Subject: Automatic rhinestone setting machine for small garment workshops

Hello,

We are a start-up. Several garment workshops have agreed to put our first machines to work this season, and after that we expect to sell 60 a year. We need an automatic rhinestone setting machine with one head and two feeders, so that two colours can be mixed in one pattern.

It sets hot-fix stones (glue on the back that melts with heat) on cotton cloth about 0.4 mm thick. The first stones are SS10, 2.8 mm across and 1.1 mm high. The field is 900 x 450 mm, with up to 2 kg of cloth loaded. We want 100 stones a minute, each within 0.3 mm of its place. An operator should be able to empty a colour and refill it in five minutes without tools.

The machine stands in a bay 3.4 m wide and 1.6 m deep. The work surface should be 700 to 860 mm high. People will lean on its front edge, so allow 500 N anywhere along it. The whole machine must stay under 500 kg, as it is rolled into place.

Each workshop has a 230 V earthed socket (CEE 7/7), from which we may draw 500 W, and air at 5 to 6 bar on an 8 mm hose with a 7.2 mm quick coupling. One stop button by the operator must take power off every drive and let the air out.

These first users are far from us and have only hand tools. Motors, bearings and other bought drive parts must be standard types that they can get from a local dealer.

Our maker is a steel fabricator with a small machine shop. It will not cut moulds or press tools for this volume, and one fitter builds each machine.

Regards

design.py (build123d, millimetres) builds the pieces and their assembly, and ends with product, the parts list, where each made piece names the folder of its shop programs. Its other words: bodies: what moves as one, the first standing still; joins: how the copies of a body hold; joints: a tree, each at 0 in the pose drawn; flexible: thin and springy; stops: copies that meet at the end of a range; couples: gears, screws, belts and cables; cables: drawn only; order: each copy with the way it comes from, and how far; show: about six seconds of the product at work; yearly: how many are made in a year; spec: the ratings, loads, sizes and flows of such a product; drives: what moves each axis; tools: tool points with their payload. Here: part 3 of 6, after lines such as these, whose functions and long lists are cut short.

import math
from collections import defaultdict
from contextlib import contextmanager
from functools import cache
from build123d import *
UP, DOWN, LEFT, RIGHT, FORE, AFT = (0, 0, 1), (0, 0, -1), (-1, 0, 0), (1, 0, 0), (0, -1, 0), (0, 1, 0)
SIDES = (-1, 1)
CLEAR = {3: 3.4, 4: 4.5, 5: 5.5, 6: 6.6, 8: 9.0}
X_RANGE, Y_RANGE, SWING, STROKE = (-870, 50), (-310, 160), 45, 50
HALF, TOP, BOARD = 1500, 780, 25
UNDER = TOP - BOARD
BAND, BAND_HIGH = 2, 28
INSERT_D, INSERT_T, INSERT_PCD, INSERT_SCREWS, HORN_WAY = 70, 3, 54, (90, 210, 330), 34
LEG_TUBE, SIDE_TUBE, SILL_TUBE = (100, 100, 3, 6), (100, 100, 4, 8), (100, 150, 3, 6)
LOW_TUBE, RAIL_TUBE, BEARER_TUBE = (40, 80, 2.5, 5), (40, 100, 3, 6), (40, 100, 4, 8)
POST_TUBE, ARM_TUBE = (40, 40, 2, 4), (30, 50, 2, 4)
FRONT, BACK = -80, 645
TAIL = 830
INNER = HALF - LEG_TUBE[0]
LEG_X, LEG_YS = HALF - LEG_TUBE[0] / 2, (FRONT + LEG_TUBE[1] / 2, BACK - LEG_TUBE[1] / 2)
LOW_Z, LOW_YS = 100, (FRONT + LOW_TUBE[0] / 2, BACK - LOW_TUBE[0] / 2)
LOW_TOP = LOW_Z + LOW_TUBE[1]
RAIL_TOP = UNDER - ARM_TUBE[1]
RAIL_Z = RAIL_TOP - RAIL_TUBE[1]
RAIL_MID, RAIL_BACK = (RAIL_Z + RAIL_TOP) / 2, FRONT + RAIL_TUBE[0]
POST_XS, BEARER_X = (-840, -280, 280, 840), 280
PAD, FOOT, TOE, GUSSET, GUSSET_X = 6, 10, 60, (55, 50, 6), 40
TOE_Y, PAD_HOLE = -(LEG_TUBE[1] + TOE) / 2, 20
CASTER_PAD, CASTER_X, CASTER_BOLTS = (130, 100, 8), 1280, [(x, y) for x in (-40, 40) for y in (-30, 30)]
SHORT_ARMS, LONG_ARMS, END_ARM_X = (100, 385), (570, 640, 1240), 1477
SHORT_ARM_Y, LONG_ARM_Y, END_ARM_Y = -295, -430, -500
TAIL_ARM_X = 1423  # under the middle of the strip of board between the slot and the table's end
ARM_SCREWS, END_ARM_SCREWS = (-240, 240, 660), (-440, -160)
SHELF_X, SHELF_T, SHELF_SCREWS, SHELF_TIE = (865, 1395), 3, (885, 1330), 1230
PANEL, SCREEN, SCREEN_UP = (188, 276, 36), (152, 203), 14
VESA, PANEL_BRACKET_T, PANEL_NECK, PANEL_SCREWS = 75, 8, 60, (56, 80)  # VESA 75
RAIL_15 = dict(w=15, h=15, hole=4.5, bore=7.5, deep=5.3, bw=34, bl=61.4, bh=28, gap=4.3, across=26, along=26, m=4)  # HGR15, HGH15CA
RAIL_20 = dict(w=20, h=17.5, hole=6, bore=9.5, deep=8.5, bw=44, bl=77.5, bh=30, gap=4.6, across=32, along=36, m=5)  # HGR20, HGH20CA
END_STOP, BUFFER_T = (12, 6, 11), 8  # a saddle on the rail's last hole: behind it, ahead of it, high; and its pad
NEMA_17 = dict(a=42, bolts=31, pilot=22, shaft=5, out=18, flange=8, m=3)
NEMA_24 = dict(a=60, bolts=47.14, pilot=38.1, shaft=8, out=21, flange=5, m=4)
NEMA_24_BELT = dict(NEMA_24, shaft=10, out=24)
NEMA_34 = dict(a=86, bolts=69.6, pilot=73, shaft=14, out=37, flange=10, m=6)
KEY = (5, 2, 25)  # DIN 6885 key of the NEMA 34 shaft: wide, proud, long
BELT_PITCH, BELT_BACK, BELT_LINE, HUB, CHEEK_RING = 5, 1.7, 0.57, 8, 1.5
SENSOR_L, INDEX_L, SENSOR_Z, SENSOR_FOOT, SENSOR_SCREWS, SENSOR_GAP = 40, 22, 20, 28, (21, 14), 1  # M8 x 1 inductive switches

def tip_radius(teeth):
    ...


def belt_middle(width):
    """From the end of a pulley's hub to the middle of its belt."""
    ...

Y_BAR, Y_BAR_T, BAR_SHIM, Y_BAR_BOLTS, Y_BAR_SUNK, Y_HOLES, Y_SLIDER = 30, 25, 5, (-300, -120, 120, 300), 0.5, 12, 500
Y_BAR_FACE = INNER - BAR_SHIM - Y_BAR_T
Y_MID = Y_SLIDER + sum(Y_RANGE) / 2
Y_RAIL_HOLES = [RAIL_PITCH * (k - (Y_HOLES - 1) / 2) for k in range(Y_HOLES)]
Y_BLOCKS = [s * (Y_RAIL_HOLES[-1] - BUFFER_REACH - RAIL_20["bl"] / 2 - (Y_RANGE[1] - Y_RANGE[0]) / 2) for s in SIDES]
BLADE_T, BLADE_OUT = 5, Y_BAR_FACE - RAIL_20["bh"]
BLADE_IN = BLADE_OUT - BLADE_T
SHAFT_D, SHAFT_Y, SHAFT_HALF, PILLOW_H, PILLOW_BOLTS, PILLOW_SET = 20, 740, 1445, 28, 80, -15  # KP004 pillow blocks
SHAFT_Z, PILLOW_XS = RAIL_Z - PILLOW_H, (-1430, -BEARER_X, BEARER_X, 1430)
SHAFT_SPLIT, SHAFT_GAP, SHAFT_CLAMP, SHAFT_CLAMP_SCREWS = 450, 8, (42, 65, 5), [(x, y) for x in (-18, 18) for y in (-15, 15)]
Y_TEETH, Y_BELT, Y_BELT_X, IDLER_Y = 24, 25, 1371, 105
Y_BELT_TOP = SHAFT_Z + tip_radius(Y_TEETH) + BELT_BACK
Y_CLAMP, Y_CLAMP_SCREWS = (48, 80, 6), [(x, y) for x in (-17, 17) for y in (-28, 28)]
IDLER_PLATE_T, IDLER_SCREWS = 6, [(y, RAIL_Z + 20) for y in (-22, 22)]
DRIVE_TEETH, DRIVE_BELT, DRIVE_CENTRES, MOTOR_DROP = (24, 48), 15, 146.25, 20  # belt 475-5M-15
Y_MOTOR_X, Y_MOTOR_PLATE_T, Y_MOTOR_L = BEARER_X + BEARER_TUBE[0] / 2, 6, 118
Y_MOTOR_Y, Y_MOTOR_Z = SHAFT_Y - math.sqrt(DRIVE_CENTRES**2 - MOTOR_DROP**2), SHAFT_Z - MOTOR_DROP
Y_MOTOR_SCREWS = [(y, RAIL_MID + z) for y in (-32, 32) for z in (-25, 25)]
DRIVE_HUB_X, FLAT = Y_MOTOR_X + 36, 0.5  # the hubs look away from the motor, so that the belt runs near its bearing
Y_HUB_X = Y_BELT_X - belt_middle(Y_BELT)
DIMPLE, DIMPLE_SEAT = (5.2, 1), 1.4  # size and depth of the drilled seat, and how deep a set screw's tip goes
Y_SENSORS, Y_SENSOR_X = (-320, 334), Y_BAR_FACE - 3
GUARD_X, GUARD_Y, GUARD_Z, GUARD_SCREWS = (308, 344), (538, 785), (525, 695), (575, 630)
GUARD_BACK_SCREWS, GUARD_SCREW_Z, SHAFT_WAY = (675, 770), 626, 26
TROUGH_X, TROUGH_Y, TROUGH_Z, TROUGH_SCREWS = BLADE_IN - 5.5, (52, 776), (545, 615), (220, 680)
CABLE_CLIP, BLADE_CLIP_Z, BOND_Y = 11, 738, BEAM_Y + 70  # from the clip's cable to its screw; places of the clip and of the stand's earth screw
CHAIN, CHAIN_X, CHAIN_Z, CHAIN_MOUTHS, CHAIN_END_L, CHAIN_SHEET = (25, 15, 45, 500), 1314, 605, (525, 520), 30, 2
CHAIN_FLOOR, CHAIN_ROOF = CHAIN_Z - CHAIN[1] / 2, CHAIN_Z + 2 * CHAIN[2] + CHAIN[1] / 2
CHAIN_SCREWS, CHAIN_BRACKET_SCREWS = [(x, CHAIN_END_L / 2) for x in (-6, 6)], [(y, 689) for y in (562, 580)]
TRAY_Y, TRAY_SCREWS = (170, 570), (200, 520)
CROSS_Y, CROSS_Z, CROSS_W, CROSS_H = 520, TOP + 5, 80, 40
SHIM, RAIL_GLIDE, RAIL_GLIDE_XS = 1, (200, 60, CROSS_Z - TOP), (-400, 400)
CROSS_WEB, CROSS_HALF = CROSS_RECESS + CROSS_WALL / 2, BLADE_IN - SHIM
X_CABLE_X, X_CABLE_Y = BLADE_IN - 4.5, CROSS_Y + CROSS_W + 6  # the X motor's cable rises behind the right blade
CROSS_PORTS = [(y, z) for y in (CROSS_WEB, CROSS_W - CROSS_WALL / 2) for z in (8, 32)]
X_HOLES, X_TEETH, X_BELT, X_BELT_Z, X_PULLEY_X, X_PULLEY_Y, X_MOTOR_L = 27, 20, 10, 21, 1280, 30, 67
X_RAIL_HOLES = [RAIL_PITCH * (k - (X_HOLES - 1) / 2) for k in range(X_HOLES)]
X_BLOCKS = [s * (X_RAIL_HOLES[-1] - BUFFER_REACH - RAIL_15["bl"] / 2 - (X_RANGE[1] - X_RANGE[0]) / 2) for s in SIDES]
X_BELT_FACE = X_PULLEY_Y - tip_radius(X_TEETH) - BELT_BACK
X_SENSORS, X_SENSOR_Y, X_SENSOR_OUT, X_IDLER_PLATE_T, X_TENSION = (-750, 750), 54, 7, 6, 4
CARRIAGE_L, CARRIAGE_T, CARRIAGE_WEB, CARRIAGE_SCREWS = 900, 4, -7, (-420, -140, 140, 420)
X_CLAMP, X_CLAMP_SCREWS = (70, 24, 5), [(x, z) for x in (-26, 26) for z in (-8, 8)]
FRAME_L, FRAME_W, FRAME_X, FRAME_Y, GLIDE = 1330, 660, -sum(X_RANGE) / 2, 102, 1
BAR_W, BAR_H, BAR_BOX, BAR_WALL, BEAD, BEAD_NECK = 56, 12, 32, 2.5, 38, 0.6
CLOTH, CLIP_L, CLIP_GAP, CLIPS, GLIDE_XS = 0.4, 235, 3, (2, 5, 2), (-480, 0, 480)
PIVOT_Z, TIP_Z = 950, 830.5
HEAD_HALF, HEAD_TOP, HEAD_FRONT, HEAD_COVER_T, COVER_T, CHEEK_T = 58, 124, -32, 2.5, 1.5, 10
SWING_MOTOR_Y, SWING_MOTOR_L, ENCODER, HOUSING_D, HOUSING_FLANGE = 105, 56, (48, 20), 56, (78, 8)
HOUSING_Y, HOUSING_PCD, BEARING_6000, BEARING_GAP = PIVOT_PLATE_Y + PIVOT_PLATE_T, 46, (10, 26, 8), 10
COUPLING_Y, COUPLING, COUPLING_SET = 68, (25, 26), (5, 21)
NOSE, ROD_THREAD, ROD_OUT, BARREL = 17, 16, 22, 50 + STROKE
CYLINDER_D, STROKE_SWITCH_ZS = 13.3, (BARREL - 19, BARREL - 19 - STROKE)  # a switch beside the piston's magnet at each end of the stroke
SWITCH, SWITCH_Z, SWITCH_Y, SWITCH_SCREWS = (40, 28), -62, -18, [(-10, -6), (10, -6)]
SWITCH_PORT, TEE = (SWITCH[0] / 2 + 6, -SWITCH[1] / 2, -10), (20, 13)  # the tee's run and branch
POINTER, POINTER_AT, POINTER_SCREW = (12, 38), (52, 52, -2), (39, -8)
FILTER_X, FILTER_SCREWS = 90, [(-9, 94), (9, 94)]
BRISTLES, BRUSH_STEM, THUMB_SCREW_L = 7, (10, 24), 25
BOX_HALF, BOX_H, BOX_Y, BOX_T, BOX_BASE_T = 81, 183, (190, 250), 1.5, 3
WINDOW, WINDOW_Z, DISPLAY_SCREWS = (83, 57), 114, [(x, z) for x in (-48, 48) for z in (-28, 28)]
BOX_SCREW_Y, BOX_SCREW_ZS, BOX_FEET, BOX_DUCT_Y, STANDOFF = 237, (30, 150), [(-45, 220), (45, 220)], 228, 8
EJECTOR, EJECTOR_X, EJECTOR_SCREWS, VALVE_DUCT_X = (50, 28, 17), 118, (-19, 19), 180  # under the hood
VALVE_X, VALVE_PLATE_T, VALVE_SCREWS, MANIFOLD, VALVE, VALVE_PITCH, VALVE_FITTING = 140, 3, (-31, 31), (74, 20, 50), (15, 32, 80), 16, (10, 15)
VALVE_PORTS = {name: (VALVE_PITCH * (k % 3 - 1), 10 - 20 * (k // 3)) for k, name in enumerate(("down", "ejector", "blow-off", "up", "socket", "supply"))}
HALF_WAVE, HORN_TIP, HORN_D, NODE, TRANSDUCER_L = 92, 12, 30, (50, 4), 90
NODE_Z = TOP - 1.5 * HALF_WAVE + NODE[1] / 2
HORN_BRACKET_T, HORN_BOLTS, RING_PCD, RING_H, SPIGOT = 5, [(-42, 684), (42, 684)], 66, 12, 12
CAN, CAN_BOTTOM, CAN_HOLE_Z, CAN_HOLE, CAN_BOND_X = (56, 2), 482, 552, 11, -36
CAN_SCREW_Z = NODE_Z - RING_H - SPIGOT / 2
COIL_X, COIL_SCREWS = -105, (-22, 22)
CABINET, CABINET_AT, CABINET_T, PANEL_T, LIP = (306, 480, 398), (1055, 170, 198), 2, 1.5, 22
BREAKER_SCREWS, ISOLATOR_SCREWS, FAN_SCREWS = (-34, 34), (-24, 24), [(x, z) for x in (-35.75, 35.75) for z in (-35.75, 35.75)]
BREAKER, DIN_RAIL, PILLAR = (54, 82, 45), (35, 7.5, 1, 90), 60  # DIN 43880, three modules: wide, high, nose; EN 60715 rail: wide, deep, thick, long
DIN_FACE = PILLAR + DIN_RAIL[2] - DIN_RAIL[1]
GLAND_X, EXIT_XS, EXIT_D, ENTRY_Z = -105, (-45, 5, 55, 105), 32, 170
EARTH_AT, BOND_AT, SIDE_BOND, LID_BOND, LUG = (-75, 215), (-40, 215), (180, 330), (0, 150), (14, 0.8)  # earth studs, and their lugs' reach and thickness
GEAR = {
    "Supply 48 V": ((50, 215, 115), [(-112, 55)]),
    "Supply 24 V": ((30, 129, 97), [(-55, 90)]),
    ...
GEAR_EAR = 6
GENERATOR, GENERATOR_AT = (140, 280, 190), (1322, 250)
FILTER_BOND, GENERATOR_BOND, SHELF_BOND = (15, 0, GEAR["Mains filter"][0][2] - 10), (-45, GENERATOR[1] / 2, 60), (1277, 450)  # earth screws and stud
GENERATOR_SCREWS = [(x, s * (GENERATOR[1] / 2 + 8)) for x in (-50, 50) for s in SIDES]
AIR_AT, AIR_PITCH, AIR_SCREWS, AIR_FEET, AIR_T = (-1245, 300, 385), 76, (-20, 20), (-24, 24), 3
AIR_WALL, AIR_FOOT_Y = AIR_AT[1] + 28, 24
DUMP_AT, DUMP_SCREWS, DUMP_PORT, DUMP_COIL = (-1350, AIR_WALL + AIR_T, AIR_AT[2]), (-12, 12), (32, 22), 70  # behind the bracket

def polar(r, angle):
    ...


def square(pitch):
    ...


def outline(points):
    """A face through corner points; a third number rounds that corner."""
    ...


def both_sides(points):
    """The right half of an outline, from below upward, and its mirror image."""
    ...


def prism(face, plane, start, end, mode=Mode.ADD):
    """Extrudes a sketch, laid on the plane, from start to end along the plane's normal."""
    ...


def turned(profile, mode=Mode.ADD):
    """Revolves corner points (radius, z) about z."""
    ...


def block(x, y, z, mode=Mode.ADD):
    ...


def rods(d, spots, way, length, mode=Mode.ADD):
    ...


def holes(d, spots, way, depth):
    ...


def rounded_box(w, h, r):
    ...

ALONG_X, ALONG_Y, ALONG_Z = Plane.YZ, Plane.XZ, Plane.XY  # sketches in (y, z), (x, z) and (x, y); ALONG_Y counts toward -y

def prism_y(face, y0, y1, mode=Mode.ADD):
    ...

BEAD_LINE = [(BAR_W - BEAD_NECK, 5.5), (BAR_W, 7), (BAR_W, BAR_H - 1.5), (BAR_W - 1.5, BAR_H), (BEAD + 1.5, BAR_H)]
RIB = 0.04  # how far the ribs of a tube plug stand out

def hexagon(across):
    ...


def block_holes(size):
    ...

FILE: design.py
def make_stator(size, length, encoder=False):
    """The face lies on z = 0, the shaft points up."""
    a, flange, bolts = size["a"] / 2, size["flange"], [(x, y, 0) for x, y in square(size["bolts"])]
    with BuildPart() as p:
        if size is NEMA_17:
            prism(outline(both_sides([(a - 4, -a), (a, 4 - a), (a, a - 4), (a - 4, a)])), ALONG_Z, -length, 0)
            holes(size["m"], bolts, DOWN, 6)
            block((a, a + 5), (-8, 8), (2 - length, 11 - length))  # socket
        else:
            cut = size["bolts"] / 2 - size["m"] - 0.5
            prism(rounded_box(2 * a, 2 * a, 4), ALONG_Z, -flange, 0)
            prism(outline(both_sides([(cut, -a), (cut, -cut, 3), (a, -cut), (a, cut), (cut, cut, 3), (cut, a)])), ALONG_Z, -length, -flange)
            holes(size["m"] + 0.6, bolts, DOWN, flange)
            block((a, a + 7), (-9, 9), (3 - length, 15 - length))  # socket
        if encoder:
            rods(ENCODER[0], [(0, 0, -length)], DOWN, ENCODER[1])
            block((0, a + 2), (-9, 9), (-4 - length, 4 - length - ENCODER[1]))  # its socket
        rods(size["pilot"], [(0, 0, 0)], UP, 1.6)
        holes(size["shaft"] + 0.1, [(0, 0, 1.6)], DOWN, length - 3)
        holes(size["a"] * 0.55, [(0, 0, -9)], DOWN, length - 20)
    return p.part


def make_rotor(size, length):
    d, out = size["shaft"], size["out"]
    with BuildPart() as p:
        rods(d, [(0, 0, out)], DOWN, out + length - 6)
        rods(size["a"] * 0.55 - 0.4, [(0, 0, -9.1)], DOWN, length - 20.2)
        if size is NEMA_34:
            block((-KEY[0] / 2, KEY[0] / 2), (0, d / 2 + KEY[1]), (out - 4 - KEY[2], out - 4))
        else:
            block((d / 2 - FLAT, d), (-d, d), (3, out), Mode.SUBTRACT)
        if size is NEMA_24_BELT:
            block((-d, d), (d / 2 - FLAT, d), (3, out), Mode.SUBTRACT)
    return p.part


def pulley_rim(teeth, width, z):
    r, end = tip_radius(teeth), z + CHEEK_RING + width + 2
    rods(2 * r, [(0, 0, z + CHEEK_RING)], UP, width + 2)
    holes(3.2, [(*polar(r - 0.6, (k + 0.5) * 360 / teeth), z + CHEEK_RING) for k in range(teeth)], UP, width + 2)
    rods(2 * r + 5, [(0, 0, z), (0, 0, end)], UP, CHEEK_RING)


def hub_radius(teeth):
    return min(round(tip_radius(teeth)) - 2, 20)


def set_angles(bore):
    """Pulleys without a key have two set screws."""
    return (0,) if bore == NEMA_34["shaft"] else (0, 90)


def make_pulley(teeth, width, bore, keyed=False):
    with BuildPart() as p:
        pulley_rim(teeth, width, HUB)
        rods(2 * hub_radius(teeth), [(0, 0, 0)], UP, HUB)
        holes(bore, [(0, 0, 0)], UP, 60)
        for a in set_angles(bore):
            holes(5, [(0, 0, HUB / 2)], (*polar(1, a), 0), hub_radius(teeth))
        if keyed:
            block((-KEY[0] / 2, KEY[0] / 2), (0, bore / 2 + KEY[1] + 0.3), (0, 60), Mode.SUBTRACT)
    return p.part


def make_idler(teeth, width):
    half = width / 2 + 1 + CHEEK_RING
    with BuildPart() as p:
        pulley_rim(teeth, width, -half)
        holes(14.06, [(0, 0, -half)], UP, 2 * half)
        holes(20.1, [(0, 0, 2.95 - half)], UP, 2 * half - 5.9)
    return p.part


def make_idler_axle(width, reach):
    half = width / 2 + 1 + CHEEK_RING
    with BuildPart() as p:
        turned([(0, -half), (7, -half), (7, 3 - half), (10, 3 - half), (10, half - 3), (7, half - 3), (7, reach), (0, reach)])
        holes(8, [(0, 0, reach)], DOWN, 16)
    return p.part


def make_belt(teeth, centres, width):
    """From a pulley at the origin to one on +x."""
    a, b = (tip_radius(n) for n in teeth)
    angle = math.degrees(math.acos((a - b) / centres))

    def loop(more):
        first = [Vector(*polar(a + more, t)) for t in (angle, 180, -angle)]
        second = [Vector(*polar(b + more, t)) + Vector(centres, 0) for t in (-angle, 0, angle)]
        return Wire([Edge.make_three_point_arc(*first), Edge.make_line(first[2], second[0]), Edge.make_three_point_arc(*second), Edge.make_line(second[2], first[0])])

    with BuildPart() as p:
        prism(Face(loop(BELT_BACK), [loop(0)]), ALONG_Z, -width / 2, width / 2)
    return p.part


def make_belt_clamp(long, wide, t, spots, hole, between):
    """A toothed plate; the belt's two ends run along x on z = 0, between two lands that the screws draw tight."""
    with BuildPart() as p:
        block((-long / 2, long / 2), (-wide / 2, wide / 2), (-t, 0))
        count = int(long / 2 / BELT_PITCH) - 1
        holes(3.2, [(k * BELT_PITCH, -between / 2, -0.6) for k in range(-count, count + 1)], AFT, between)
        for s in SIDES:
            block((-long / 2, long / 2), (s * between / 2, s * wide / 2), (0, BELT_BACK))
        holes(hole, [(x, y, -t) for x, y in spots], UP, t + BELT_BACK)
    return p.part


def make_pillow_block():
    """It hangs from z = PILLOW_H; the shaft lies along x."""
    with BuildPart() as p:
        rods(53, [(-10, 0, 0)], RIGHT, 20)
        prism(outline(both_sides([(26, 0), (30, PILLOW_H - 8), (50, PILLOW_H - 8), (50, PILLOW_H)])), ALONG_X, -10, 10)
        holes(28.06, [(-10, 0, 0)], RIGHT, 20)
        holes(36.1, [(-5.05, 0, 0)], RIGHT, 10.1)
        holes(10, [(0, e * PILLOW_BOLTS / 2, PILLOW_H) for e in SIDES], DOWN, 8)
    return p.part


def make_pillow_ring():
    with BuildPart() as p:
        rods(28, [(-20, 0, 0)], RIGHT, 31)
        rods(36, [(-5, 0, 0)], RIGHT, 10)
        holes(SHAFT_D, [(-20, 0, 0)], RIGHT, 31)
        holes(4, [(PILLOW_SET, 0, -14)], UP, 14)
    return p.part


def make_shaft_coupling(cap=False):
    """The upper half of a split sleeve; the cap's screws seat in it, the other half is tapped."""
    d, long, seat = SHAFT_CLAMP
    with BuildPart() as p:
        rods(d, [(-long / 2, 0, 0)], RIGHT, long)
        holes(SHAFT_D, [(-long / 2, 0, 0)], RIGHT, long)
        block((-long, long), (-d, d), (-d, 0.5), Mode.SUBTRACT)
        holes(CLEAR[5] if cap else 5, [(x, y, 0) for x, y in SHAFT_CLAMP_SCREWS], UP, d / 2)
        if cap:
            holes(9, [(x, y, seat) for x, y in SHAFT_CLAMP_SCREWS], UP, d / 2)
    return p.part


def make_chain_end():
    """Its floor lies on z = 0, its mouth on y = 0."""
    half = CHAIN[0] / 2
    with BuildPart() as p:
        block((-half, half), (0, CHAIN_END_L), (0, CHAIN[1]))
        block((3 - half, half - 3), (0, CHAIN_END_L), (2, CHAIN[1]), Mode.SUBTRACT)
        holes(CLEAR[3], [(x, y, 0) for x, y in CHAIN_SCREWS], UP, 2)
    return p.part


def make_sensor(length):
    """The sensing face lies on z = 0."""
    with BuildPart() as p:
        rods(8, [(0, 0, 0)], DOWN, length - 6)
        rods(6.5, [(0, 0, 0)], DOWN, length)
    return p.part


def make_coupling():
    d, long = COUPLING
    with BuildPart() as p:
        turned([(5, 0), (d / 2, 0), (d / 2, 9), (d / 2 - 2, 9.5), (d / 2 - 2, long - 9.5), (d / 2, long - 9), (d / 2, long), (4, long), (4, long / 2), (5, long / 2)])
        holes(4, [(d / 2, 0, z) for z in COUPLING_SET], LEFT, d / 2)
    return p.part


def make_cylinder():
    """The shoulder of the nose lies on z = 0."""
    with BuildPart() as p:
        turned([(3.03, -NOSE), (8, -NOSE), (8, 0), (10, 0), (10, 14), (CYLINDER_D / 2, 14), (CYLINDER_D / 2, BARREL - 14), (10, BARREL - 14), (10, BARREL), (0, BARREL), (0, BARREL - 14),
            (6, BARREL - 14), (6, BARREL - 24 - STROKE), (3.03, BARREL - 24 - STROKE)])
        holes(5, [(-10, 0, 7), (-10, 0, BARREL - 7)], RIGHT, 5)
    return p.part


def make_piston():
    with BuildPart() as p:
        turned([(0, -ROD_OUT - ROD_THREAD), (3, -ROD_OUT - ROD_THREAD), (3, BARREL - 24), (5.97, BARREL - 24), (5.97, BARREL - 14), (0, BARREL - 14)])
    return p.part


def make_switch_clip():
    """Spring strip, 0.2 smaller than the barrel."""
    r = CYLINDER_D / 2
    with BuildPart() as p:
        turned([(r - 0.1, -4), (r + 0.4, -4), (r + 0.4, 4), (r - 0.1, 4)])
        block((-2 * r, -2.6), (-2 * r, 2 * r), (-4, 4), Mode.SUBTRACT)
    return p.part


def make_cylinder_switch():
    """It senses on z = 0."""
    r = CYLINDER_D / 2
    with BuildPart() as p:
        block((r - 0.5, r + 5.5), (-2.8, 2.8), (-16, 4))
        holes(CYLINDER_D + 0.8, [(0, 0, -16)], UP, 20)
    return p.part


def make_throttle():
    with BuildPart() as p:
        turned([(0, -4), (2.5, -4), (2.5, 0), (4.5, 0), (4.5, 11), (2, 11), (2, 15), (3.5, 15), (3.5, 18), (0, 18)])
        rods(7.5, [(0, 0, 6.5)], RIGHT, 15)
    return p.part


def make_barb():
    with BuildPart() as p:
        turned([(0.6, -3), (1.5, -3), (1.5, 0), (2.5, 0), (2.5, 2.5), (1.3, 2.5), (1.3, 5), (1.7, 5), (1.2, 7.5), (0.6, 7.5)])
    return p.part


def make_vacuum_switch():
    a, deep = SWITCH
    with BuildPart() as p:
        prism_y(rounded_box(a, a, 7), -deep, 0)
        prism_y(rounded_box(27, 22, 2).moved(Location((0, 3))), -deep, 1 - deep, Mode.SUBTRACT)
        holes(3, [(x, 0, z) for x, z in SWITCH_SCREWS], FORE, 6)
        rods(8, [SWITCH_PORT], LEFT, SWITCH_PORT[0] - a / 2)
        holes(5, [SWITCH_PORT], LEFT, 5)
    return p.part


def make_vacuum_tee():
    """Its stem goes into the switch's port, under z = 0."""
    long, branch = TEE
    with BuildPart() as p:
        turned([(0, -4), (2.5, -4), (2.5, 0), (4, 0), (4.5, 1), (4.5, long), (0, long)])
        rods(9, [(0, 0, long / 2)], RIGHT, branch)
        holes(2.5, [(0, 0, -4)], UP, long + 4)
        holes(2.5, [(0, 0, long / 2)], RIGHT, branch)
    return p.part


def make_switch_face():
    with BuildPart() as p:
        prism_y(rounded_box(27, 22, 2).moved(Location((0, 3))), -SWITCH[1], 1 - SWITCH[1])
    return p.part


def make_vacuum_filter():
    with BuildPart() as p:
        block((-14, 14), (-30, 0), (68, 88))
        block((-14, 14), (-3, 0), (88, 100))
        rods(25, [(0, -16, 68)], DOWN, 56)
        rods(9, [(0, -30, 78)], FORE, 8)
        rods(9, [(14, -16, 82)], RIGHT, 8)
        holes(CLEAR[3], [(x, 0, z) for x, z in FILTER_SCREWS], FORE, 3)
    return p.part


def make_pointer():
    """In the head's coordinates; its spot marks the setting point."""
    (x, z), (a, b, _) = POINTER_SCREW, POINTER_AT
    with BuildPart() as p:
        rods(POINTER[0], [POINTER_AT], Vector(0, 0, TOP - PIVOT_Z) - Vector(POINTER_AT), POINTER[1])
        block((x - 6, a + 2), (HOUSING_Y, HOUSING_Y + 3), (z - 5, z + 4))
        block((a - 5, a + 2), (HOUSING_Y, b - 2), (z - 5, z + 4))
        holes(CLEAR[4], [(x, HOUSING_Y, z)], AFT, 3)
    return p.part


def make_brush():
    """Its bristles touch the disc; a nut on each side of the lid sets how hard, and takes up their wear."""
    start, end = BRUSH_STEM
    with BuildPart() as p:
        turned([(0, 0), (5, 0), (3.5, BRISTLES), (4.5, BRISTLES), (4.5, start), (2.5, start), (2.5, end), (0, end)])
    return p.part


def make_valve_block():
    """Its underside lies on y = 0."""
    (w, t, h), (across, high, long) = MANIFOLD, VALVE
    with BuildPart() as p:
        block((-w / 2, w / 2), (0, t), (-h / 2, h / 2))
        for k in (-1, 0, 1):
            block((k * VALVE_PITCH - across / 2, k * VALVE_PITCH + across / 2), (t, t + high), (-h / 2, long - h / 2))
        rods(VALVE_FITTING[0], [(x, 0, z) for x, z in VALVE_PORTS.values()], FORE, VALVE_FITTING[1])
        holes(CLEAR[4], [(x, 0, 0) for x in VALVE_SCREWS], AFT, t)
    return p.part


def make_ejector():
    long, wide, high = EJECTOR
    with BuildPart() as p:
        block((-long / 2, long / 2), (-wide / 2, wide / 2), (0, high))
        block((-6, 6), (-24, 24), (0, 4))
        holes(CLEAR[3], [(0, y, 0) for y in EJECTOR_SCREWS], UP, 4)
    return p.part


def make_display():
    deep = STANDOFF - BOX_T
    with BuildPart() as p:
        prism_y(rounded_box(WINDOW[0] + 3, WINDOW[1] + 3, 1), 0, deep)
        prism_y(rounded_box(104, 66, 2), deep, deep + 1.6)
        holes(3.2, [(x, deep, z) for x, z in DISPLAY_SCREWS], AFT, 1.6)
    return p.part


def make_panel():
    w, h, t = PANEL
    with BuildPart() as p:
        prism(rounded_box(w, h, 14), ALONG_Z, 0, t)
        fillet(p.edges().group_by(Axis.Z)[-1], 5)
        chamfer(p.edges().group_by(Axis.Z)[0], 10)
        prism(rounded_box(SCREEN[0] + 3, SCREEN[1] + 3, 2).moved(Location((0, SCREEN_UP))), ALONG_Z, t - 3, t, Mode.SUBTRACT)
        rods(26, [(0, 26 - h / 2, t)], UP, 1.5)  # start and stop keys
        prism(rounded_box(26, 14, 3).moved(Location((-58, 26 - h / 2))), ALONG_Z, t, t + 1.5)
        rods(7, [(20 - w / 2, h / 2 - 12, t)], UP, 1)  # power lamp
        for y in (-95, -70):  # USB sockets
            block((w / 2 - 10, w / 2), (y - 6.5, y + 6.5), (t / 2 - 1, t / 2 + 5), Mode.SUBTRACT)
        holes(4, [(x, y, 0) for x, y in square(VESA)], UP, 8)
    return p.part


def make_screen():
    with BuildPart() as p:
        prism(rounded_box(*SCREEN, 1).moved(Location((0, SCREEN_UP))), ALONG_Z, PANEL[2] - 3, PANEL[2] - 1.5)
    return p.part


def make_button(d, high):
    """The panel's face lies on z = 0."""
    with BuildPart() as p:
        turned([(0, -14), (11, -14), (11, 0), (14.5, 0), (14.5, high / 3), (11, high / 3), (11, high / 2), (d / 2, high / 2), (d / 2, high - 1, 4), (0, high)])
    return p.part


def make_contact_block():
    with BuildPart() as p:
        rods(29, [(0, 0, 0)], DOWN, 14)
        block((-15, 15), (-15, 15), (-40, -14))
        holes(22, [(0, 0, 0)], DOWN, 14)
    return p.part

def make_isolator():
    with BuildPart() as p:
        prism(rounded_box(72, 72, 5), ALONG_Z, 0, 5)
        rods(40, [(0, 0, 14)], DOWN, 74)
        prism(rounded_box(10, 46, 4), ALONG_Z, 14, 28)
        holes(CLEAR[4], [(a, a, 0) for a in ISOLATOR_SCREWS], UP, 5)
    return p.part


def make_breaker():
    """DIN 43880; own y = 0 lies on the inside of the cabinet's front."""
    (w, h, nose), rail, shoulder = BREAKER, DIN_RAIL[0] / 2, DIN_FACE - 44
    with BuildPart() as p:
        block((-w / 2, w / 2), (shoulder, DIN_FACE + 5.5), (-h / 2, h / 2))
        block((-w / 2, w / 2), (-6, shoulder), (-nose / 2, nose / 2))
        block((0, 20), (-14, -6), (0, 8))
        block((-w, w), (DIN_FACE, DIN_FACE + DIN_RAIL[2]), (-rail, rail), Mode.SUBTRACT)
        block((-w, w), (DIN_FACE, PILLAR), (0.5 - rail, rail - 0.5), Mode.SUBTRACT)  # its catches
    return p.part


def make_din_rail():
    """EN 60715, TS 35."""
    wide, deep, t, long = DIN_RAIL
    with BuildPart() as p:
        block((-long / 2, long / 2), (0, t), (-wide / 2, wide / 2))
        block((-long / 2, long / 2), (0, deep), (-13.5, 13.5))
        block((-long / 2, long / 2), (0, deep - t), (t - 13.5, 13.5 - t), Mode.SUBTRACT)
        holes(CLEAR[4], [(x, 0, 0) for x in BREAKER_SCREWS], AFT, deep)
    return p.part


def make_fan():
    with BuildPart() as p:
        prism_y(rounded_box(80, 80, 4), -25, 0)
        holes(76, [(0, 0, 0)], FORE, 25)
        rods(32, [(0, -2, 0)], FORE, 21)
        block((-39, 39), (-25, -22), (-2, 2))
        block((-2, 2), (-25, -22), (-39, 39))
        holes(4, [(x, 0, z) for x, z in FAN_SCREWS], FORE, 10)
    return p.part


def make_gear(name):
    """A cased module with an ear at each end and its terminals on top."""
    w, long, h = GEAR[name][0]
    with BuildPart() as p:
        block((-w / 2, w / 2), (-long / 2, long / 2), (0, h - 10))
        block((-7, 7), (-long / 2 + 8, long / 2 - 8), (h - 10, h))
        block((-w / 2, w / 2), (-long / 2 - 2 * GEAR_EAR, long / 2 + 2 * GEAR_EAR), (0, 2))
        holes(CLEAR[4], [(0, s * (long / 2 + GEAR_EAR), 0) for s in SIDES], UP, 2)
        if name == "Mains filter":
            holes(4, [FILTER_BOND], DOWN, 8)
    return p.part


def make_generator():
    w, long, h = GENERATOR
    with BuildPart() as p:
        prism_y(rounded_box(w, h, 3).moved(Location((0, h / 2))), -long / 2, long / 2)
        block((3 - w / 2, w / 2 - 3), (-long / 2 - 16, long / 2 + 16), (0, 2))
        holes(CLEAR[5], [(x, y, 0) for x, y in GENERATOR_SCREWS], UP, 2)
        holes(4, [GENERATOR_BOND], FORE, 8)
    return p.part


def make_generator_plug():
    with BuildPart() as p:
        block((-22, 22), (-14, 0), (50, 78))
        block((-14, 20), (-24, 0), (78, 165))
    return p.part


def make_mount():
    high = CABINET_AT[2] - LOW_TOP - SHELF_T
    with BuildPart() as p:
        rods(25, [(0, 0, 0)], UP, high)
        holes(6, [(0, 0, 0)], UP, high)
    return p.part


def make_gland():
    with BuildPart() as p:
        turned([(0, -8), (6, -8), (6, 3.5), (6, 5.5), (8.4, 5.5), (8.4, 16), (6, 22), (0, 22)])
        prism(hexagon(15), ALONG_Z, 0, 3.5)
        holes(7, [(0, 0, -8)], UP, 30)
    return p.part


def make_exit_gland():
    with BuildPart() as p:
        turned([(0, -10), (EXIT_D / 2, -10), (EXIT_D / 2, 7), (17.5, 7), (17.5, 22), (14, 28), (0, 28)])
        prism(hexagon(36), ALONG_Z, 0, 5)
        holes(21, [(0, 0, -10)], UP, 38)
    return p.part


def make_cable_clip():
    """It stands on z = 0; the cable runs along x."""
    with BuildPart() as p:
        rods(9, [(-6, 0, 4.5)], RIGHT, 12)
        block((-6, 6), (0, CABLE_CLIP + 5), (0, 2))
        holes(7, [(-6, 0, 4.5)], RIGHT, 12)
        holes(CLEAR[4], [(0, CABLE_CLIP, 0)], UP, 2)
    return p.part


def make_mains_plug():
    """CEE 7/7; the cord enters on z = 0."""
    with BuildPart() as p:
        turned([(0, 0), (5, 0), (6, 18), (14, 26), (18.5, 34), (18.5, 52), (0, 52)])
        rods(4.8, [(s * 9.5, 0, 52) for s in SIDES], UP, 19)
    return p.part


def make_air_plug():
    """The hose enters on z = 0."""
    with BuildPart() as p:
        turned([(2.5, 0), (7, 0), (7, 22), (6, 22), (6, 28), (4.5, 29), (4.5, 32), (6, 33), (6, 35), (5, 36), (5, 42), (2.5, 42)])
    return p.part


def make_grommet(hole, wall, bore):
    r = hole / 2
    with BuildPart() as p:
        turned([(bore / 2, -wall - 2), (r - 0.5, -wall - 2), (r + 0.7, -wall), (r, -wall), (r, 0), (r + 2.5, 0), (r + 1.5, 2), (bore / 2, 2)])
    return p.part


def make_air_unit():
    """Filter regulator and mist separator, ports G1/4; own y = 28 lies on the bracket."""
    with BuildPart() as p:
        block((-AIR_PITCH / 2 - 26, AIR_PITCH / 2 + 26), (-24, 28), (-22, 22))
        for s in SIDES:
            rods(38, [(s * AIR_PITCH / 2, 0, -22)], DOWN, 92)
            rods(14, [(s * AIR_PITCH / 2, 0, -114)], DOWN, 14)
        rods(34, [(-AIR_PITCH / 2, 0, 22)], UP, 48)
        rods(40, [(-AIR_PITCH / 2, -24, 0)], FORE, 18)
        holes(5, [(x, 28, 0) for x in AIR_SCREWS], FORE, 10)
    return p.part


def make_dump_valve():
    """Coil above, silencer below, pressure switch behind; own y = 0 lies on the bracket."""
    reach, y = DUMP_PORT
    with BuildPart() as p:
        block((-20, 20), (0, 2 * y), (-22, 22))
        block((-11, 11), (y - 15, y + 15), (22, DUMP_COIL))
        block((-15, 15), (2 * y, 2 * y + 12), (-15, 15))
        rods(16, [(0, y, -22)], DOWN, 35)
        rods(12, [(-reach, y, 0)], RIGHT, 2 * reach)
        holes(5, [(x, 0, 0) for x in DUMP_SCREWS], AFT, 10)
    return p.part


def make_transducer():
    """Booster and transducer; the top of the node flange lies on z = 0."""
    top = TOP - HALF_WAVE - NODE_Z
    low = top - HALF_WAVE
    with BuildPart() as p:
        turned([(0, top + 11), (5, top + 11), (5, top), (15, top), (15, 0), (NODE[0] / 2, 0), (NODE[0] / 2, -NODE[1]), (19, -NODE[1]),
            (19, low - 35), (20, low - 35), (20, low - 57), (19, low - 57),
                (19, low - TRANSDUCER_L + 8), (8, low - TRANSDUCER_L + 8), (8, low - TRANSDUCER_L), (0, low - TRANSDUCER_L)])
    return p.part


def make_can_plug():
    r = CAN[0] / 2
    with BuildPart() as p:
        turned([(0, -2), (r, -2), (r, 0), (r - CAN[1] + RIB, 0), (r - CAN[1] + RIB, 8), (r - CAN[1] - 1.5, 8), (r - CAN[1] - 1.5, 0), (0, 0)])
    return p.part


def make_coil():
    with BuildPart() as p:
        block((-28, 28), (-14, 14), (-2, 0))
        prism(rounded_box(28, 28, 5), ALONG_Z, -58, -2)
        holes(CLEAR[4], [(x, 0, 0) for x in COIL_SCREWS], DOWN, 2)
    return p.part


def make_cloth():
    """Own z from the frame's underside; a flap runs over the bead of each bar."""
    x, y, t = FRAME_L / 2 - BAR_W, FRAME_W / 2 - BAR_W, CLOTH
    flap = [(BAR_W + 6, t - GLIDE), (BAR_W + 3, t - GLIDE), (BAR_W - BEAD_NECK + t, 2.5), (BAR_W - BEAD_NECK + t, 5.4), (BAR_W + t, 6.9),
        (BAR_W + t, BAR_H - 1.3), (BAR_W - 1.3, BAR_H + t), (BEAD + 1.5, BAR_H + t),
            *BEAD_LINE[::-1], (BAR_W - BEAD_NECK, 2.3), (BAR_W + 2.8, -GLIDE), (BAR_W + 6, -GLIDE)]
    with BuildPart() as p:
        block((5 - x, x - 5), (5 - y, y - 5), (-GLIDE, t - GLIDE))
        for s in SIDES:
            prism(outline([(s * (FRAME_W / 2 - a), b) for a, b in flap]), ALONG_X, 8 - x, x - 8)
            prism_y(outline([(s * (FRAME_L / 2 - a), b) for a, b in flap]), 8 - y, y - 8)
    return p.part


# Where each copy goes, in the order of assembly

places, bodies, joins, benches = defaultdict(list), defaultdict(list, stand=[]), [], [[]]


def aim(point, way, x=None):
    """A place whose z points that way."""
    return Location(Plane(point, x_dir=x, z_dir=way))


def rounded(way):
    return [round(v, 5) + 0.0 for v in way]


def lay(name, spots, body="stand"):
    first = len(places[name]) + 1
    places[name] += spots
    names = [f"{name}-{first + k}" for k in range(len(spots))]
    bodies[body] += names
    return names


def step(names, way, travel, **more):
    benches[-1].append({"put": list(names), "from": rounded(way), "travel": travel, **more})
    return names


def put(name, spots, way=UP, travel=60, body="stand"):
    return step(lay(name, spots, body), way, travel)


def screw(kind, m, length, spots, way, body="stand", on=Location()):
    """Screws whose heads bear on the spots and whose shanks point that way. All but those of covers, those that level and those through acrylic
    get medium threadlocker, which has no join here."""
    heads = [on * aim(q, -Vector(way)) for q in spots]
    return put(f"{kind} M{m}x{length}", heads, Plane(heads[0]).z_dir, length + 2, body)


def rivet_nuts(m, spots, way, wall, on=Location(), travel=20):
    """Set from that way into the wall, after painting."""
    heads = [on * aim(q, way) for q in spots]
    join("crimp", *((nut, wall) for nut in put(f"Rivet nut M{m}", heads, Plane(heads[0]).z_dir, travel)))


def earth_stud(place, t, sheet):
    """The place lies on the sheet's far face; the paint is masked under the lug."""
    way = Plane(place).z_dir
    join("press", (put("Earth stud", [place], -way, 12)[0], sheet))
    put("Earth lug", [place * Pos(0, 0, t)], way, 12)
    put("Earth nut", [place * Pos(0, 0, t + LUG[1])], way, 12)


def earth_screw(place):
    put("Earth lug", [place], Plane(place).z_dir, 10)
    screw("Cap screw", 4, 6, [(0, 0, LUG[1])], DOWN, on=place)


def threaded(name, names):
    benches[-1].append({"put": names, "in_place": name})
    return names


@contextmanager
def bench(name, way, travel, **more):
    benches.append([])
    yield
    steps = benches.pop()
    benches[-1].append({"group": name, "steps": steps})
    step([f"@{name}"], way, travel, **more)


def join(how, *pairs):
    joins.extend([a, b, how] for a, b in pairs)


def weld(these, those):
    """MIG fillets between each of these and each of those."""
    join("weld", *((a, b) for a in these for b in those))


def motor(name, place, on, body, way, travel):
    step(lay(f"{name} stator", [place], on) + lay(f"{name} rotor", [place], body), way, travel)


def pulley(name, bore, place, body, travel=50, seat=FLAT, length=6, hub_first=True):
    put(name, [place], Plane(place).z_dir * (1 if hub_first else -1), travel, body)
    for a in set_angles(bore):
        screw("Set screw", 5, length, [(bore / 2 - seat + length, 0, HUB / 2)], LEFT, body, place * Rot(0, 0, a))


def limit_switch(place, out, body):
    """A bracket whose own -x looks at the carriage, with a switch that stands out so far."""
    ahead = -Plane(place).x_dir
    with bench(f"limit switch {len(places['Sensor bracket']) + 1}", UP, 160):
        put("Sensor bracket", [place], UP, 20, body)
        put("Proximity switch", [place * aim((-out, 0, SENSOR_Z), LEFT)], -ahead, 45, body)
        put("Switch nut", [place * aim((0, 0, SENSOR_Z), LEFT, AFT)], ahead, out + 1, body)
        put("Switch nut", [place * aim((2, 0, SENSOR_Z), RIGHT, AFT)], -ahead, SENSOR_L - out, body)
    screw("Cap screw", 4, 8, [(SENSOR_SCREWS[0], e * SENSOR_SCREWS[1], 2) for e in SIDES], DOWN, body, place)


def fit_stand():
    corners = [Pos(s * LEG_X, y) * Rot(0, 0, turn) for s in SIDES for y, turn in zip(LEG_YS, (0, 180))]
    legs = []
    sills = put("Sill", [Pos(-LEG_X, sum(LEG_YS) / 2, LOW_Z + SILL_TUBE[1] / 2)])

    def leg(k, way):
        with bench(f"leg {k + 1}", way, 60):
            foot = put("Foot plate", [corners[k] * Pos(0, 0, PAD)])
            legs.extend(put("Leg", [corners[k] * Pos(0, 0, PAD + FOOT)]))
            weld(put("Gusset", [corners[k] * Pos(s * GUSSET_X, -LEG_TUBE[1] / 2, PAD + FOOT) for s in SIDES], (FORE, AFT)[k % 2]), foot + legs[-1:])
            weld(foot, legs[-1:])

    leg(0, FORE), leg(1, AFT)
    lows = put("Low rail", [Pos(0, y, LOW_Z + LOW_TUBE[1] / 2) for y in LOW_YS], RIGHT)
    leg(2, RIGHT), leg(3, RIGHT)
    sills += put("Sill", [Pos(LEG_X, sum(LEG_YS) / 2, LOW_Z + SILL_TUBE[1] / 2)], RIGHT, 110)
    weld(sills[:1], legs[:2]), weld(sills[1:], legs[2:]), weld(lows[:1], legs[::2]), weld(lows[1:], legs[1::2])
    weld(put("Low tie", [Pos(x, sum(LOW_YS) / 2, LOW_Z + LOW_TUBE[1] / 2) for x in (*POST_XS, SHELF_TIE)], UP, 90), lows)
    for low, y, turn in zip(lows, (FRONT + CASTER_PAD[1] / 2, BACK - CASTER_PAD[1] / 2), (0, 180)):
        weld(put("Caster pad", [Pos(s * CASTER_X, y, LOW_Z) * Rot(0, 0, turn) for s in SIDES], DOWN, 20), [low])
    posts = put("Post", [Pos(x, LOW_YS[0], LOW_TOP) for x in POST_XS])
    sides = put("Left side rail", [Pos(-LEG_X, 0, RAIL_MID)]) + put("Right side rail", [Pos(LEG_X, 0, RAIL_MID)])
    front = put("Top rail", [Pos(0, FRONT + RAIL_TUBE[0] / 2, RAIL_MID)], UP, 110)
    rear = put("Rear rail", [Pos(0, TAIL - RAIL_TUBE[0] / 2, RAIL_MID)], UP, 110)
    bearers = put("Bearer", [Pos(s * BEARER_X, 0, RAIL_MID) for s in SIDES], UP, 110)
    weld(posts, lows[:1] + front), weld(sides[:1], legs[:2]), weld(sides[1:], legs[2:]), weld(front + rear, sides + bearers)
    z = RAIL_TOP + ARM_TUBE[1] / 2
    short = put("Short arm", [Pos(s * x, 0, z) for s in SIDES for x in SHORT_ARMS])
    long = put("Long arm", [Pos(s * x, 0, z) for s in SIDES for x in LONG_ARMS])
    ends, tails = (put(name, [Pos(s * x, 0, z) for s in SIDES]) for name, x in (("End arm", END_ARM_X), ("Tail arm", TAIL_ARM_X)))
    weld(short + long, front + rear), join("weld", *zip(ends + tails, sides * 2))
    return corners, sides, short + long + ends


def fit_stand_trim(corners, sides, arms):
    join("glue", *zip(put("Foot pad", corners, DOWN, 10), (f"Foot plate-{k + 1}" for k in range(4))))
    for corner in corners:
        screw("Set screw", 16, PAD + FOOT, [(0, TOE_Y, PAD + FOOT)], DOWN, on=corner)  # levels the stand
    fronts = [(s * x, y) for xs, y in ((SHORT_ARMS, SHORT_ARM_Y), (LONG_ARMS, LONG_ARM_Y), ((END_ARM_X,), END_ARM_Y)) for s in SIDES for x in xs]
    join("press", *zip(put("Arm plug", [Pos(x, y, RAIL_TOP + ARM_TUBE[1] / 2) for x, y in fronts], FORE, 15), arms))
    for y, turn, way in ((FRONT, 0, FORE), (TAIL, 180, AFT)):
        join("press", *zip(put("Rail plug", [Pos(s * LEG_X, y, RAIL_MID) * Rot(0, 0, turn) for s in SIDES], way, 15), sides))
    for s, side, bearer in zip(SIDES, sides, ("Bearer-1", "Bearer-2")):
        for x, wall in ((PILLOW_XS[-1], side), (BEARER_X, bearer)):
            rivet_nuts(8, [(s * x, SHAFT_Y + e * PILLOW_BOLTS / 2, RAIL_Z) for e in SIDES], DOWN, wall)
        rivet_nuts(6, [(s * INNER, IDLER_Y + y, z) for y, z in IDLER_SCREWS], (-s, 0, 0), side)
        rivet_nuts(8, [(s * INNER, Y_MID + y, RAIL_MID) for y in Y_BAR_BOLTS], (-s, 0, 0), side)
    rivet_nuts(6, [(Y_MOTOR_X, Y_MOTOR_Y + y, z) for y, z in Y_MOTOR_SCREWS], RIGHT, "Bearer-2")
    rivet_nuts(4, [(SHORT_ARMS[1], y, RAIL_TOP) for y in GUARD_SCREWS], DOWN, "Short arm-4", travel=120)
    rivet_nuts(4, [(LONG_ARMS[2], y, RAIL_TOP) for y in TRAY_SCREWS], DOWN, "Long arm-6", travel=120)
    rivet_nuts(6, [(x, RAIL_BACK, z) for x, z in HORN_BOLTS], AFT, "Top rail-1")
    rivet_nuts(4, [(COIL_X + x, LOW_YS[0], RAIL_Z) for x in COIL_SCREWS], DOWN, "Top rail-1")
    rivet_nuts(6, [(x - LEG_X, AIR_WALL + AIR_FOOT_Y, LOW_Z + SILL_TUBE[1]) for x in AIR_FEET], UP, "Sill-1")
    for k, y in enumerate(LOW_YS, 1):
        rivet_nuts(5, [(x, y, LOW_TOP) for x in SHELF_SCREWS], UP, f"Low rail-{k}")
    for x, y in ((LEG_X, BOND_Y), (CAN_BOND_X, LOW_YS[0])):
        earth_screw(aim((x, y, RAIL_Z), DOWN, AFT))


def cable_clip(place, body):
    put("Cable clip", [place], Plane(place).z_dir, 15, body)
    screw("Button screw", 4, 6, [(0, CABLE_CLIP, 2)], DOWN, body, place)


def chain_end(place, body):
    put("Chain end", [place], Plane(place).z_dir, 20, body)
    screw("Button screw", 3, 6, [(x, y, 2) for x, y in CHAIN_SCREWS], DOWN, body, place)


def ball_guide(name, size, spots, blocks, place, on, body, length, end_length):
    """The rail's own x runs along it; blocks gives their places on it."""
    up, seat = Plane(place).z_dir, size["h"] - size["deep"]
    step(lay(f"{name} rail", [place], on) + lay(f"{name} block", [place * Pos(x, 0, 0) for x in blocks], body), up, 40, path=[rounded(up * 15), [0, 0, 150]])
    free = [x for x in spots[1:-1] if min(abs(x - b) for b in blocks) > size["bl"] / 2 + size["bore"] / 2]
    put(f"Cap screw M{size['m']}x{length}", [place * Pos(x, 0, seat) for x in free], up, 30, on)
    hidden = [place * Pos(x, 0, seat) for x in spots[1:-1] if x not in free]
    for head in hidden:  # the block is pushed aside for these
        x = (place.inverse() * head).position.X
        k = min(range(len(blocks)), key=lambda i: abs(blocks[i] - x))
        shift = Plane(place).x_dir * (size["bl"] + size["bore"]) * (1 if k else -1)
        step(lay(f"Cap screw M{size['m']}x{length}", [head], on), up, 30, aside={f"{name} block-{len(places[name + ' block']) - len(blocks) + k + 1}": rounded(shift)})
    for x, turn in ((spots[0], 0), (spots[-1], 180)):
        end = place * Pos(x, 0, size["h"]) * Rot(0, 0, turn)
        join("glue", step(lay(f"{name} end stop", [end], on) + lay(f"{name} buffer", [end], on), up, 30))  # the pad comes bonded to its saddle
        put(f"Cap screw M{size['m']}x{end_length}", [end * Pos(0, 0, END_STOP[2] - size["m"])], up, end_length + 15, on)


def fit_y_axis():
    for s, name in zip(SIDES, ("left", "right")):
        inward, outward = (-s, 0, 0), (s, 0, 0)
        bar = Pos(s * Y_BAR_FACE, Y_MID, RAIL_MID) * Rot(0, 0, 90 - 90 * s)
        put("Y bar", [bar], inward, 30)
        screw("Countersunk screw", 8, 45, [(Y_BAR_SUNK, y, 0) for y in Y_BAR_BOLTS], RIGHT, on=bar)
        put("Bar shim", [bar * Pos(Y_BAR_T + BAR_SHIM / 2, y, 0) for y in Y_BAR_BOLTS], UP, 40)
        ball_guide("Y", RAIL_20, Y_RAIL_HOLES, [Y_SLIDER - Y_MID + y for y in Y_BLOCKS], aim((s * Y_BAR_FACE, Y_MID, RAIL_MID), inward, AFT), "stand", "cross rail", 16, 35)
        if s > 0:
            for y in Y_SENSORS:
                limit_switch(Pos(Y_SENSOR_X, Y_MID + y, RAIL_MID + Y_BAR / 2), Y_SENSOR_X - BLADE_OUT - SENSOR_GAP, "stand")
        put("Idler plate", [Pos(s * (INNER - IDLER_PLATE_T / 2), IDLER_Y, SHAFT_Z)], DOWN, 70)
        screw("Cap screw", 6, 20, [(s * (INNER - IDLER_PLATE_T), IDLER_Y + y, z) for y, z in IDLER_SCREWS], outward)
        idler = aim((s * Y_BELT_X, IDLER_Y, SHAFT_Z), outward, UP)
        step(lay("Y idler axle", [idler]) + lay("Y idler", [idler], f"{name} idler"), DOWN, 60)
        screw("Cap screw", 8, 20, [(s * INNER, IDLER_Y, SHAFT_Z)], inward)
    axis = Pos(0, SHAFT_Y, SHAFT_Z)

    def pillow(x):
        at = axis * Pos(x, 0, 0) * Rot(0, 0, 180 * (x < 0))
        step(lay("Pillow block", [at]) + lay("Pillow ring", [at], "cross shaft"), Plane(at).x_dir, SHAFT_HALF - abs(x) + 30)
        screw("Set screw", 4, 5, [(PILLOW_SET, 0, -SHAFT_D / 2 - 5)], UP, "cross shaft", at)

    def shaft_end(s):
        pulley("Y pulley", SHAFT_D, axis * aim((s * Y_HUB_X, 0, 0), (s, 0, 0), UP), "cross shaft", 110, DIMPLE_SEAT, 8)
        pillow(s * PILLOW_XS[-1])

    def pillow_screws(xs):
        screw("Cap screw", 8, 25, [(x, SHAFT_Y + e * PILLOW_BOLTS / 2, RAIL_Z - 8) for x in xs for e in SIDES], UP)

    with bench("cross shaft", DOWN, 80):
        shafts = put("Cross shaft", [axis], body="cross shaft")
        pillow(-BEARER_X), pillow(BEARER_X), shaft_end(-1)
        pulley("Large pulley", SHAFT_D, axis * aim((DRIVE_HUB_X, 0, 0), LEFT, UP), "cross shaft", 160, DIMPLE_SEAT, 8, hub_first=False)
    pillow_screws(PILLOW_XS[:-1])
    with bench("Y motor", DOWN, 160):
        put("Y motor plate", [Pos(Y_MOTOR_X, Y_MOTOR_Y, Y_MOTOR_Z)])
        face = aim((Y_MOTOR_X, Y_MOTOR_Y, Y_MOTOR_Z), RIGHT, DOWN)
        motor("Y motor", face, "stand", "Y rotor", LEFT, 45)
        screw("Cap screw", 6, 16, [(x, y, -NEMA_34["flange"]) for x, y in square(NEMA_34["bolts"])], UP, on=face)
        pulley("Small pulley", NEMA_34["shaft"], aim((DRIVE_HUB_X, Y_MOTOR_Y, Y_MOTOR_Z), LEFT, UP), "Y rotor", seat=0, hub_first=False)
    screw("Cap screw", 6, 20, [(Y_MOTOR_X + Y_MOTOR_PLATE_T, Y_MOTOR_Y + y, z) for y, z in Y_MOTOR_SCREWS], LEFT)
    # over the cross shaft's free end and onto its pulleys, before the motor is drawn tight in its slots
    threaded("threaded", lay("Drive belt", [axis * aim((DRIVE_HUB_X - belt_middle(DRIVE_BELT), 0, 0), RIGHT, (0, Y_MOTOR_Y - SHAFT_Y, -MOTOR_DROP))]))
    with bench("short shaft", DOWN, 80):
        shafts += put("Short shaft", [axis], body="cross shaft")
        shaft_end(1)
    pillow_screws(PILLOW_XS[-1:])
    sleeve = axis * Pos(SHAFT_SPLIT, 0, 0)
    halves = put("Shaft coupling", [sleeve], UP, 30, "cross shaft") + put("Shaft coupling cap", [sleeve * Rot(180, 0, 0)], DOWN, 30, "cross shaft")
    screw("Cap screw", 5, 16, [(x, y, -SHAFT_CLAMP[2]) for x, y in SHAFT_CLAMP_SCREWS], UP, "cross shaft", sleeve)
    join("clamp", *((half, shaft) for half in halves for shaft in shafts))
    put("Guard back", [Pos()], DOWN, 120)
    screw("Button screw", 4, 6, [(Y_MOTOR_X + COVER_T, y, GUARD_SCREW_Z) for y in GUARD_BACK_SCREWS], LEFT)
    put("Belt guard", [Pos()], DOWN, 200)
    screw("Button screw", 4, 10, [(SHORT_ARMS[1], y, RAIL_TOP - COVER_T) for y in GUARD_SCREWS], UP)
    threaded("threaded", lay("Y belt", [aim((s * Y_BELT_X, IDLER_Y, SHAFT_Z), RIGHT, AFT) for s in SIDES]))
    for s, name in zip(SIDES, ("Left", "Right")):
        with bench(f"{name.lower()} blade", (-s, 0, 0), 26, path=[[-s * 60, 0, 0], [0, 0, 250]]):
            put(f"{name} blade", [Pos(s * BLADE_IN, Y_SLIDER, Y_BELT_TOP)], body="cross rail")
            if s > 0:
                cable_clip(aim((BLADE_IN, X_CABLE_Y, BLADE_CLIP_Z), LEFT, DOWN), "cross rail")
        screw("Cap screw", 5, 10, [(s * BLADE_IN, Y_SLIDER + y + a, RAIL_MID + b) for y in Y_BLOCKS for a, b, _ in block_holes(RAIL_20)], (s, 0, 0), "cross rail")
        step(lay("Y belt clamp", [Pos(s * Y_BELT_X, Y_SLIDER, Y_BELT_TOP - BELT_BACK) * Rot(0, 0, 90)], "cross rail"), DOWN, 5, path=[[0, 0, -5], [-s * 60, 0, 0]])
        screw("Cap screw", 5, 14, [(s * Y_BELT_X + x, Y_SLIDER + y, Y_BELT_TOP - BELT_BACK - Y_CLAMP[2]) for x, y in Y_CLAMP_SCREWS], UP, "cross rail")
        put(f"{name} trough", [Pos()], DOWN, 100)
        put("Button screw M4x6", [aim((s * (INNER - COVER_T), y, GUARD_SCREW_Z), (-s, 0, 0)) for y in TROUGH_SCREWS], (-s, 0, 0), 120)
    with bench("chain bracket", LEFT, 40):
        put("Chain bracket", [Pos()], body="cross rail")
        chain_end(Pos(CHAIN_X, CHAIN_MOUTHS[1], CHAIN_ROOF) * Rot(0, 180, 0), "cross rail")
    screw("Button screw", 4, 6, [(BLADE_IN - CHAIN_SHEET, y, z) for y, z in CHAIN_BRACKET_SCREWS], RIGHT, "cross rail")
    with bench("chain tray", DOWN, 120):
        put("Chain tray", [Pos()])
        chain_end(Pos(CHAIN_X, CHAIN_MOUTHS[0], CHAIN_FLOOR), "stand")
    screw("Button screw", 4, 12, [(LONG_ARMS[2], y, RAIL_TOP - CHAIN_SHEET) for y in TRAY_SCREWS], UP)


def fit_horn():
    node = Pos(0, 0, NODE_Z)
    with bench("ultrasonic stack", AFT, 60):
        put("Transducer", [node])
        put("Horn", [Pos(0, 0, TOP)], UP, 15)
        put("Horn bracket", [node], UP, 150)
        put("Node ring", [node], DOWN, 150)
        screw("Cap screw", 5, 18, [(x, y, NODE_Z - RING_H) for x, y in square(RING_PCD / math.sqrt(2))], UP)
        can = put("Can", [Pos(0, 0, NODE_Z - RING_H)], DOWN, 130)
        for s in SIDES:
            screw("Button screw", 3, 6, [(s * CAN[0] / 2, 0, CAN_SCREW_Z)], (-s, 0, 0))
        earth_screw(aim((0, CAN[0] / 2, CAN_SCREW_Z), AFT, DOWN))
        grommet("Can bush", (CAN[0] / 2, 0, CAN_HOLE_Z), RIGHT, can[0])
        join("press", (put("Can plug", [Pos(0, 0, CAN_BOTTOM)], DOWN, 15)[0], can[0]))
    screw("Cap screw", 6, 16, [(x, RAIL_BACK + HORN_BRACKET_T, z) for x, z in HORN_BOLTS], FORE)
    put("Matching coil", [Pos(COIL_X, LOW_YS[0], RAIL_Z)], DOWN, 20)
    screw("Cap screw", 4, 10, [(COIL_X + x, LOW_YS[0], RAIL_Z - 2) for x in COIL_SCREWS], UP)


def fit_table():
    z = TOP - BAND_HIGH / 2
    with bench("centre board", UP, 40):
        board = put("Centre board", [Pos(0, 0, TOP)])
        join("glue", (put("Recess band", [Pos(0, 0, z)], FORE, 30)[0], board[0]), (put("Back band", [Pos(0, 0, z)], AFT, 30)[0], board[0]))
        put("Table insert", [Pos(0, 0, TOP)], UP, 10)
        put("Insert screw", [Pos(*polar(INSERT_PCD / 2, a), TOP) for a in INSERT_SCREWS], UP, 18)
    for s, name in zip(SIDES, ("Left board", "Right board")):
        with bench(name.lower(), UP, 90):
            board, flip = put(name, [Pos(0, 0, TOP)]), Pos(0, 0, z) * Rot(0, 90 - 90 * s, 0)
            join("glue", (put("Front band", [flip], UP, 30)[0], board[0]), (put("Corner band", [flip], UP, 30)[0], board[0]))
    spots = [(s * x, y) for s in SIDES for x in (*SHORT_ARMS, *LONG_ARMS) for y in ARM_SCREWS] + [(s * END_ARM_X, y) for s in SIDES for y in END_ARM_SCREWS]
    for x, y in spots:
        put("Board screw", [aim((x, y, UNDER - ARM_TUBE[2]), DOWN)], DOWN, 200)


CROSS = Pos(0, CROSS_Y, CROSS_Z)
X_PULLEY_AT = (X_PULLEY_X, CROSS_Y + X_PULLEY_Y, CROSS_Z + X_BELT_Z)


def fit_cross_rail():
    rail, top = "cross rail", CROSS_Z + CROSS_H
    x, y, z = X_PULLEY_AT
    with bench("cross rail", UP, 60):
        extrusion, = put("Cross rail", [CROSS], body=rail)
        join("glue", *((g, extrusion) for g in put("Rail glide", [Pos(at, CROSS_Y + CROSS_W / 2, TOP) for at in RAIL_GLIDE_XS], DOWN, 10, rail)))
        ball_guide("X", RAIL_15, X_RAIL_HOLES, [FRAME_X + b for b in X_BLOCKS], CROSS * Pos(0, CROSS_WEB, CROSS_H), rail, "clamp frame", 16, 30)
        with bench("X motor", UP, 40):
            face = aim((x, y, top), DOWN, RIGHT)
            motor("X motor", face, rail, "X rotor", UP, 10)
            pulley("X pulley", NEMA_24_BELT["shaft"], face * Pos(0, 0, top - z - belt_middle(X_BELT)), "X rotor", 25)
        screw("Cap screw", 4, 10, [(a, b, -NEMA_24["flange"]) for a, b in square(NEMA_24["bolts"])], UP, rail, face)
        with bench("X idler", UP, 40):
            put("X idler plate", [Pos(-x, y, top)], body=rail)
            step(lay("X idler axle", [Pos(-x, y, z)], rail) + lay("X idler", [Pos(-x, y, z)], "X idler"), DOWN, 20)
            screw("Cap screw", 8, 20, [(-x, y, top + X_IDLER_PLATE_T)], DOWN, rail)
        screw("Cap screw", 4, 12, [(a - x, b + y, top + X_IDLER_PLATE_T) for a, b in square(NEMA_24["bolts"])], DOWN, rail)
        put("X belt clamp", [CROSS * aim((FRAME_X, X_BELT_FACE + BELT_BACK, X_BELT_Z), FORE, RIGHT)], FORE, 30, "clamp frame")
        threaded("threaded", lay("X belt", [Pos(-x, y, z)], rail))
        dog = CROSS * Pos(FRAME_X, CARRIAGE_WEB, X_BELT_Z)
        put("Belt dog", [dog], FORE, 40, "clamp frame")
        screw("Cap screw", 3, 20, [(a, 6, b) for a, b in X_CLAMP_SCREWS], AFT, "clamp frame", dog)
        for at in X_SENSORS:
            limit_switch(CROSS * Pos(at, X_SENSOR_Y, CROSS_H) * Rot(0, 0, 90), X_SENSOR_OUT, rail)
    for s in SIDES:
        put("Rail shim", [CROSS * Pos(s * (CROSS_HALF + SHIM / 2), 0, 0)], UP, 50, rail)
        screw("Button screw", 5, 16, [(s * BLADE_OUT, a, b) for a, b in CROSS_PORTS], (-s, 0, 0), rail, CROSS)
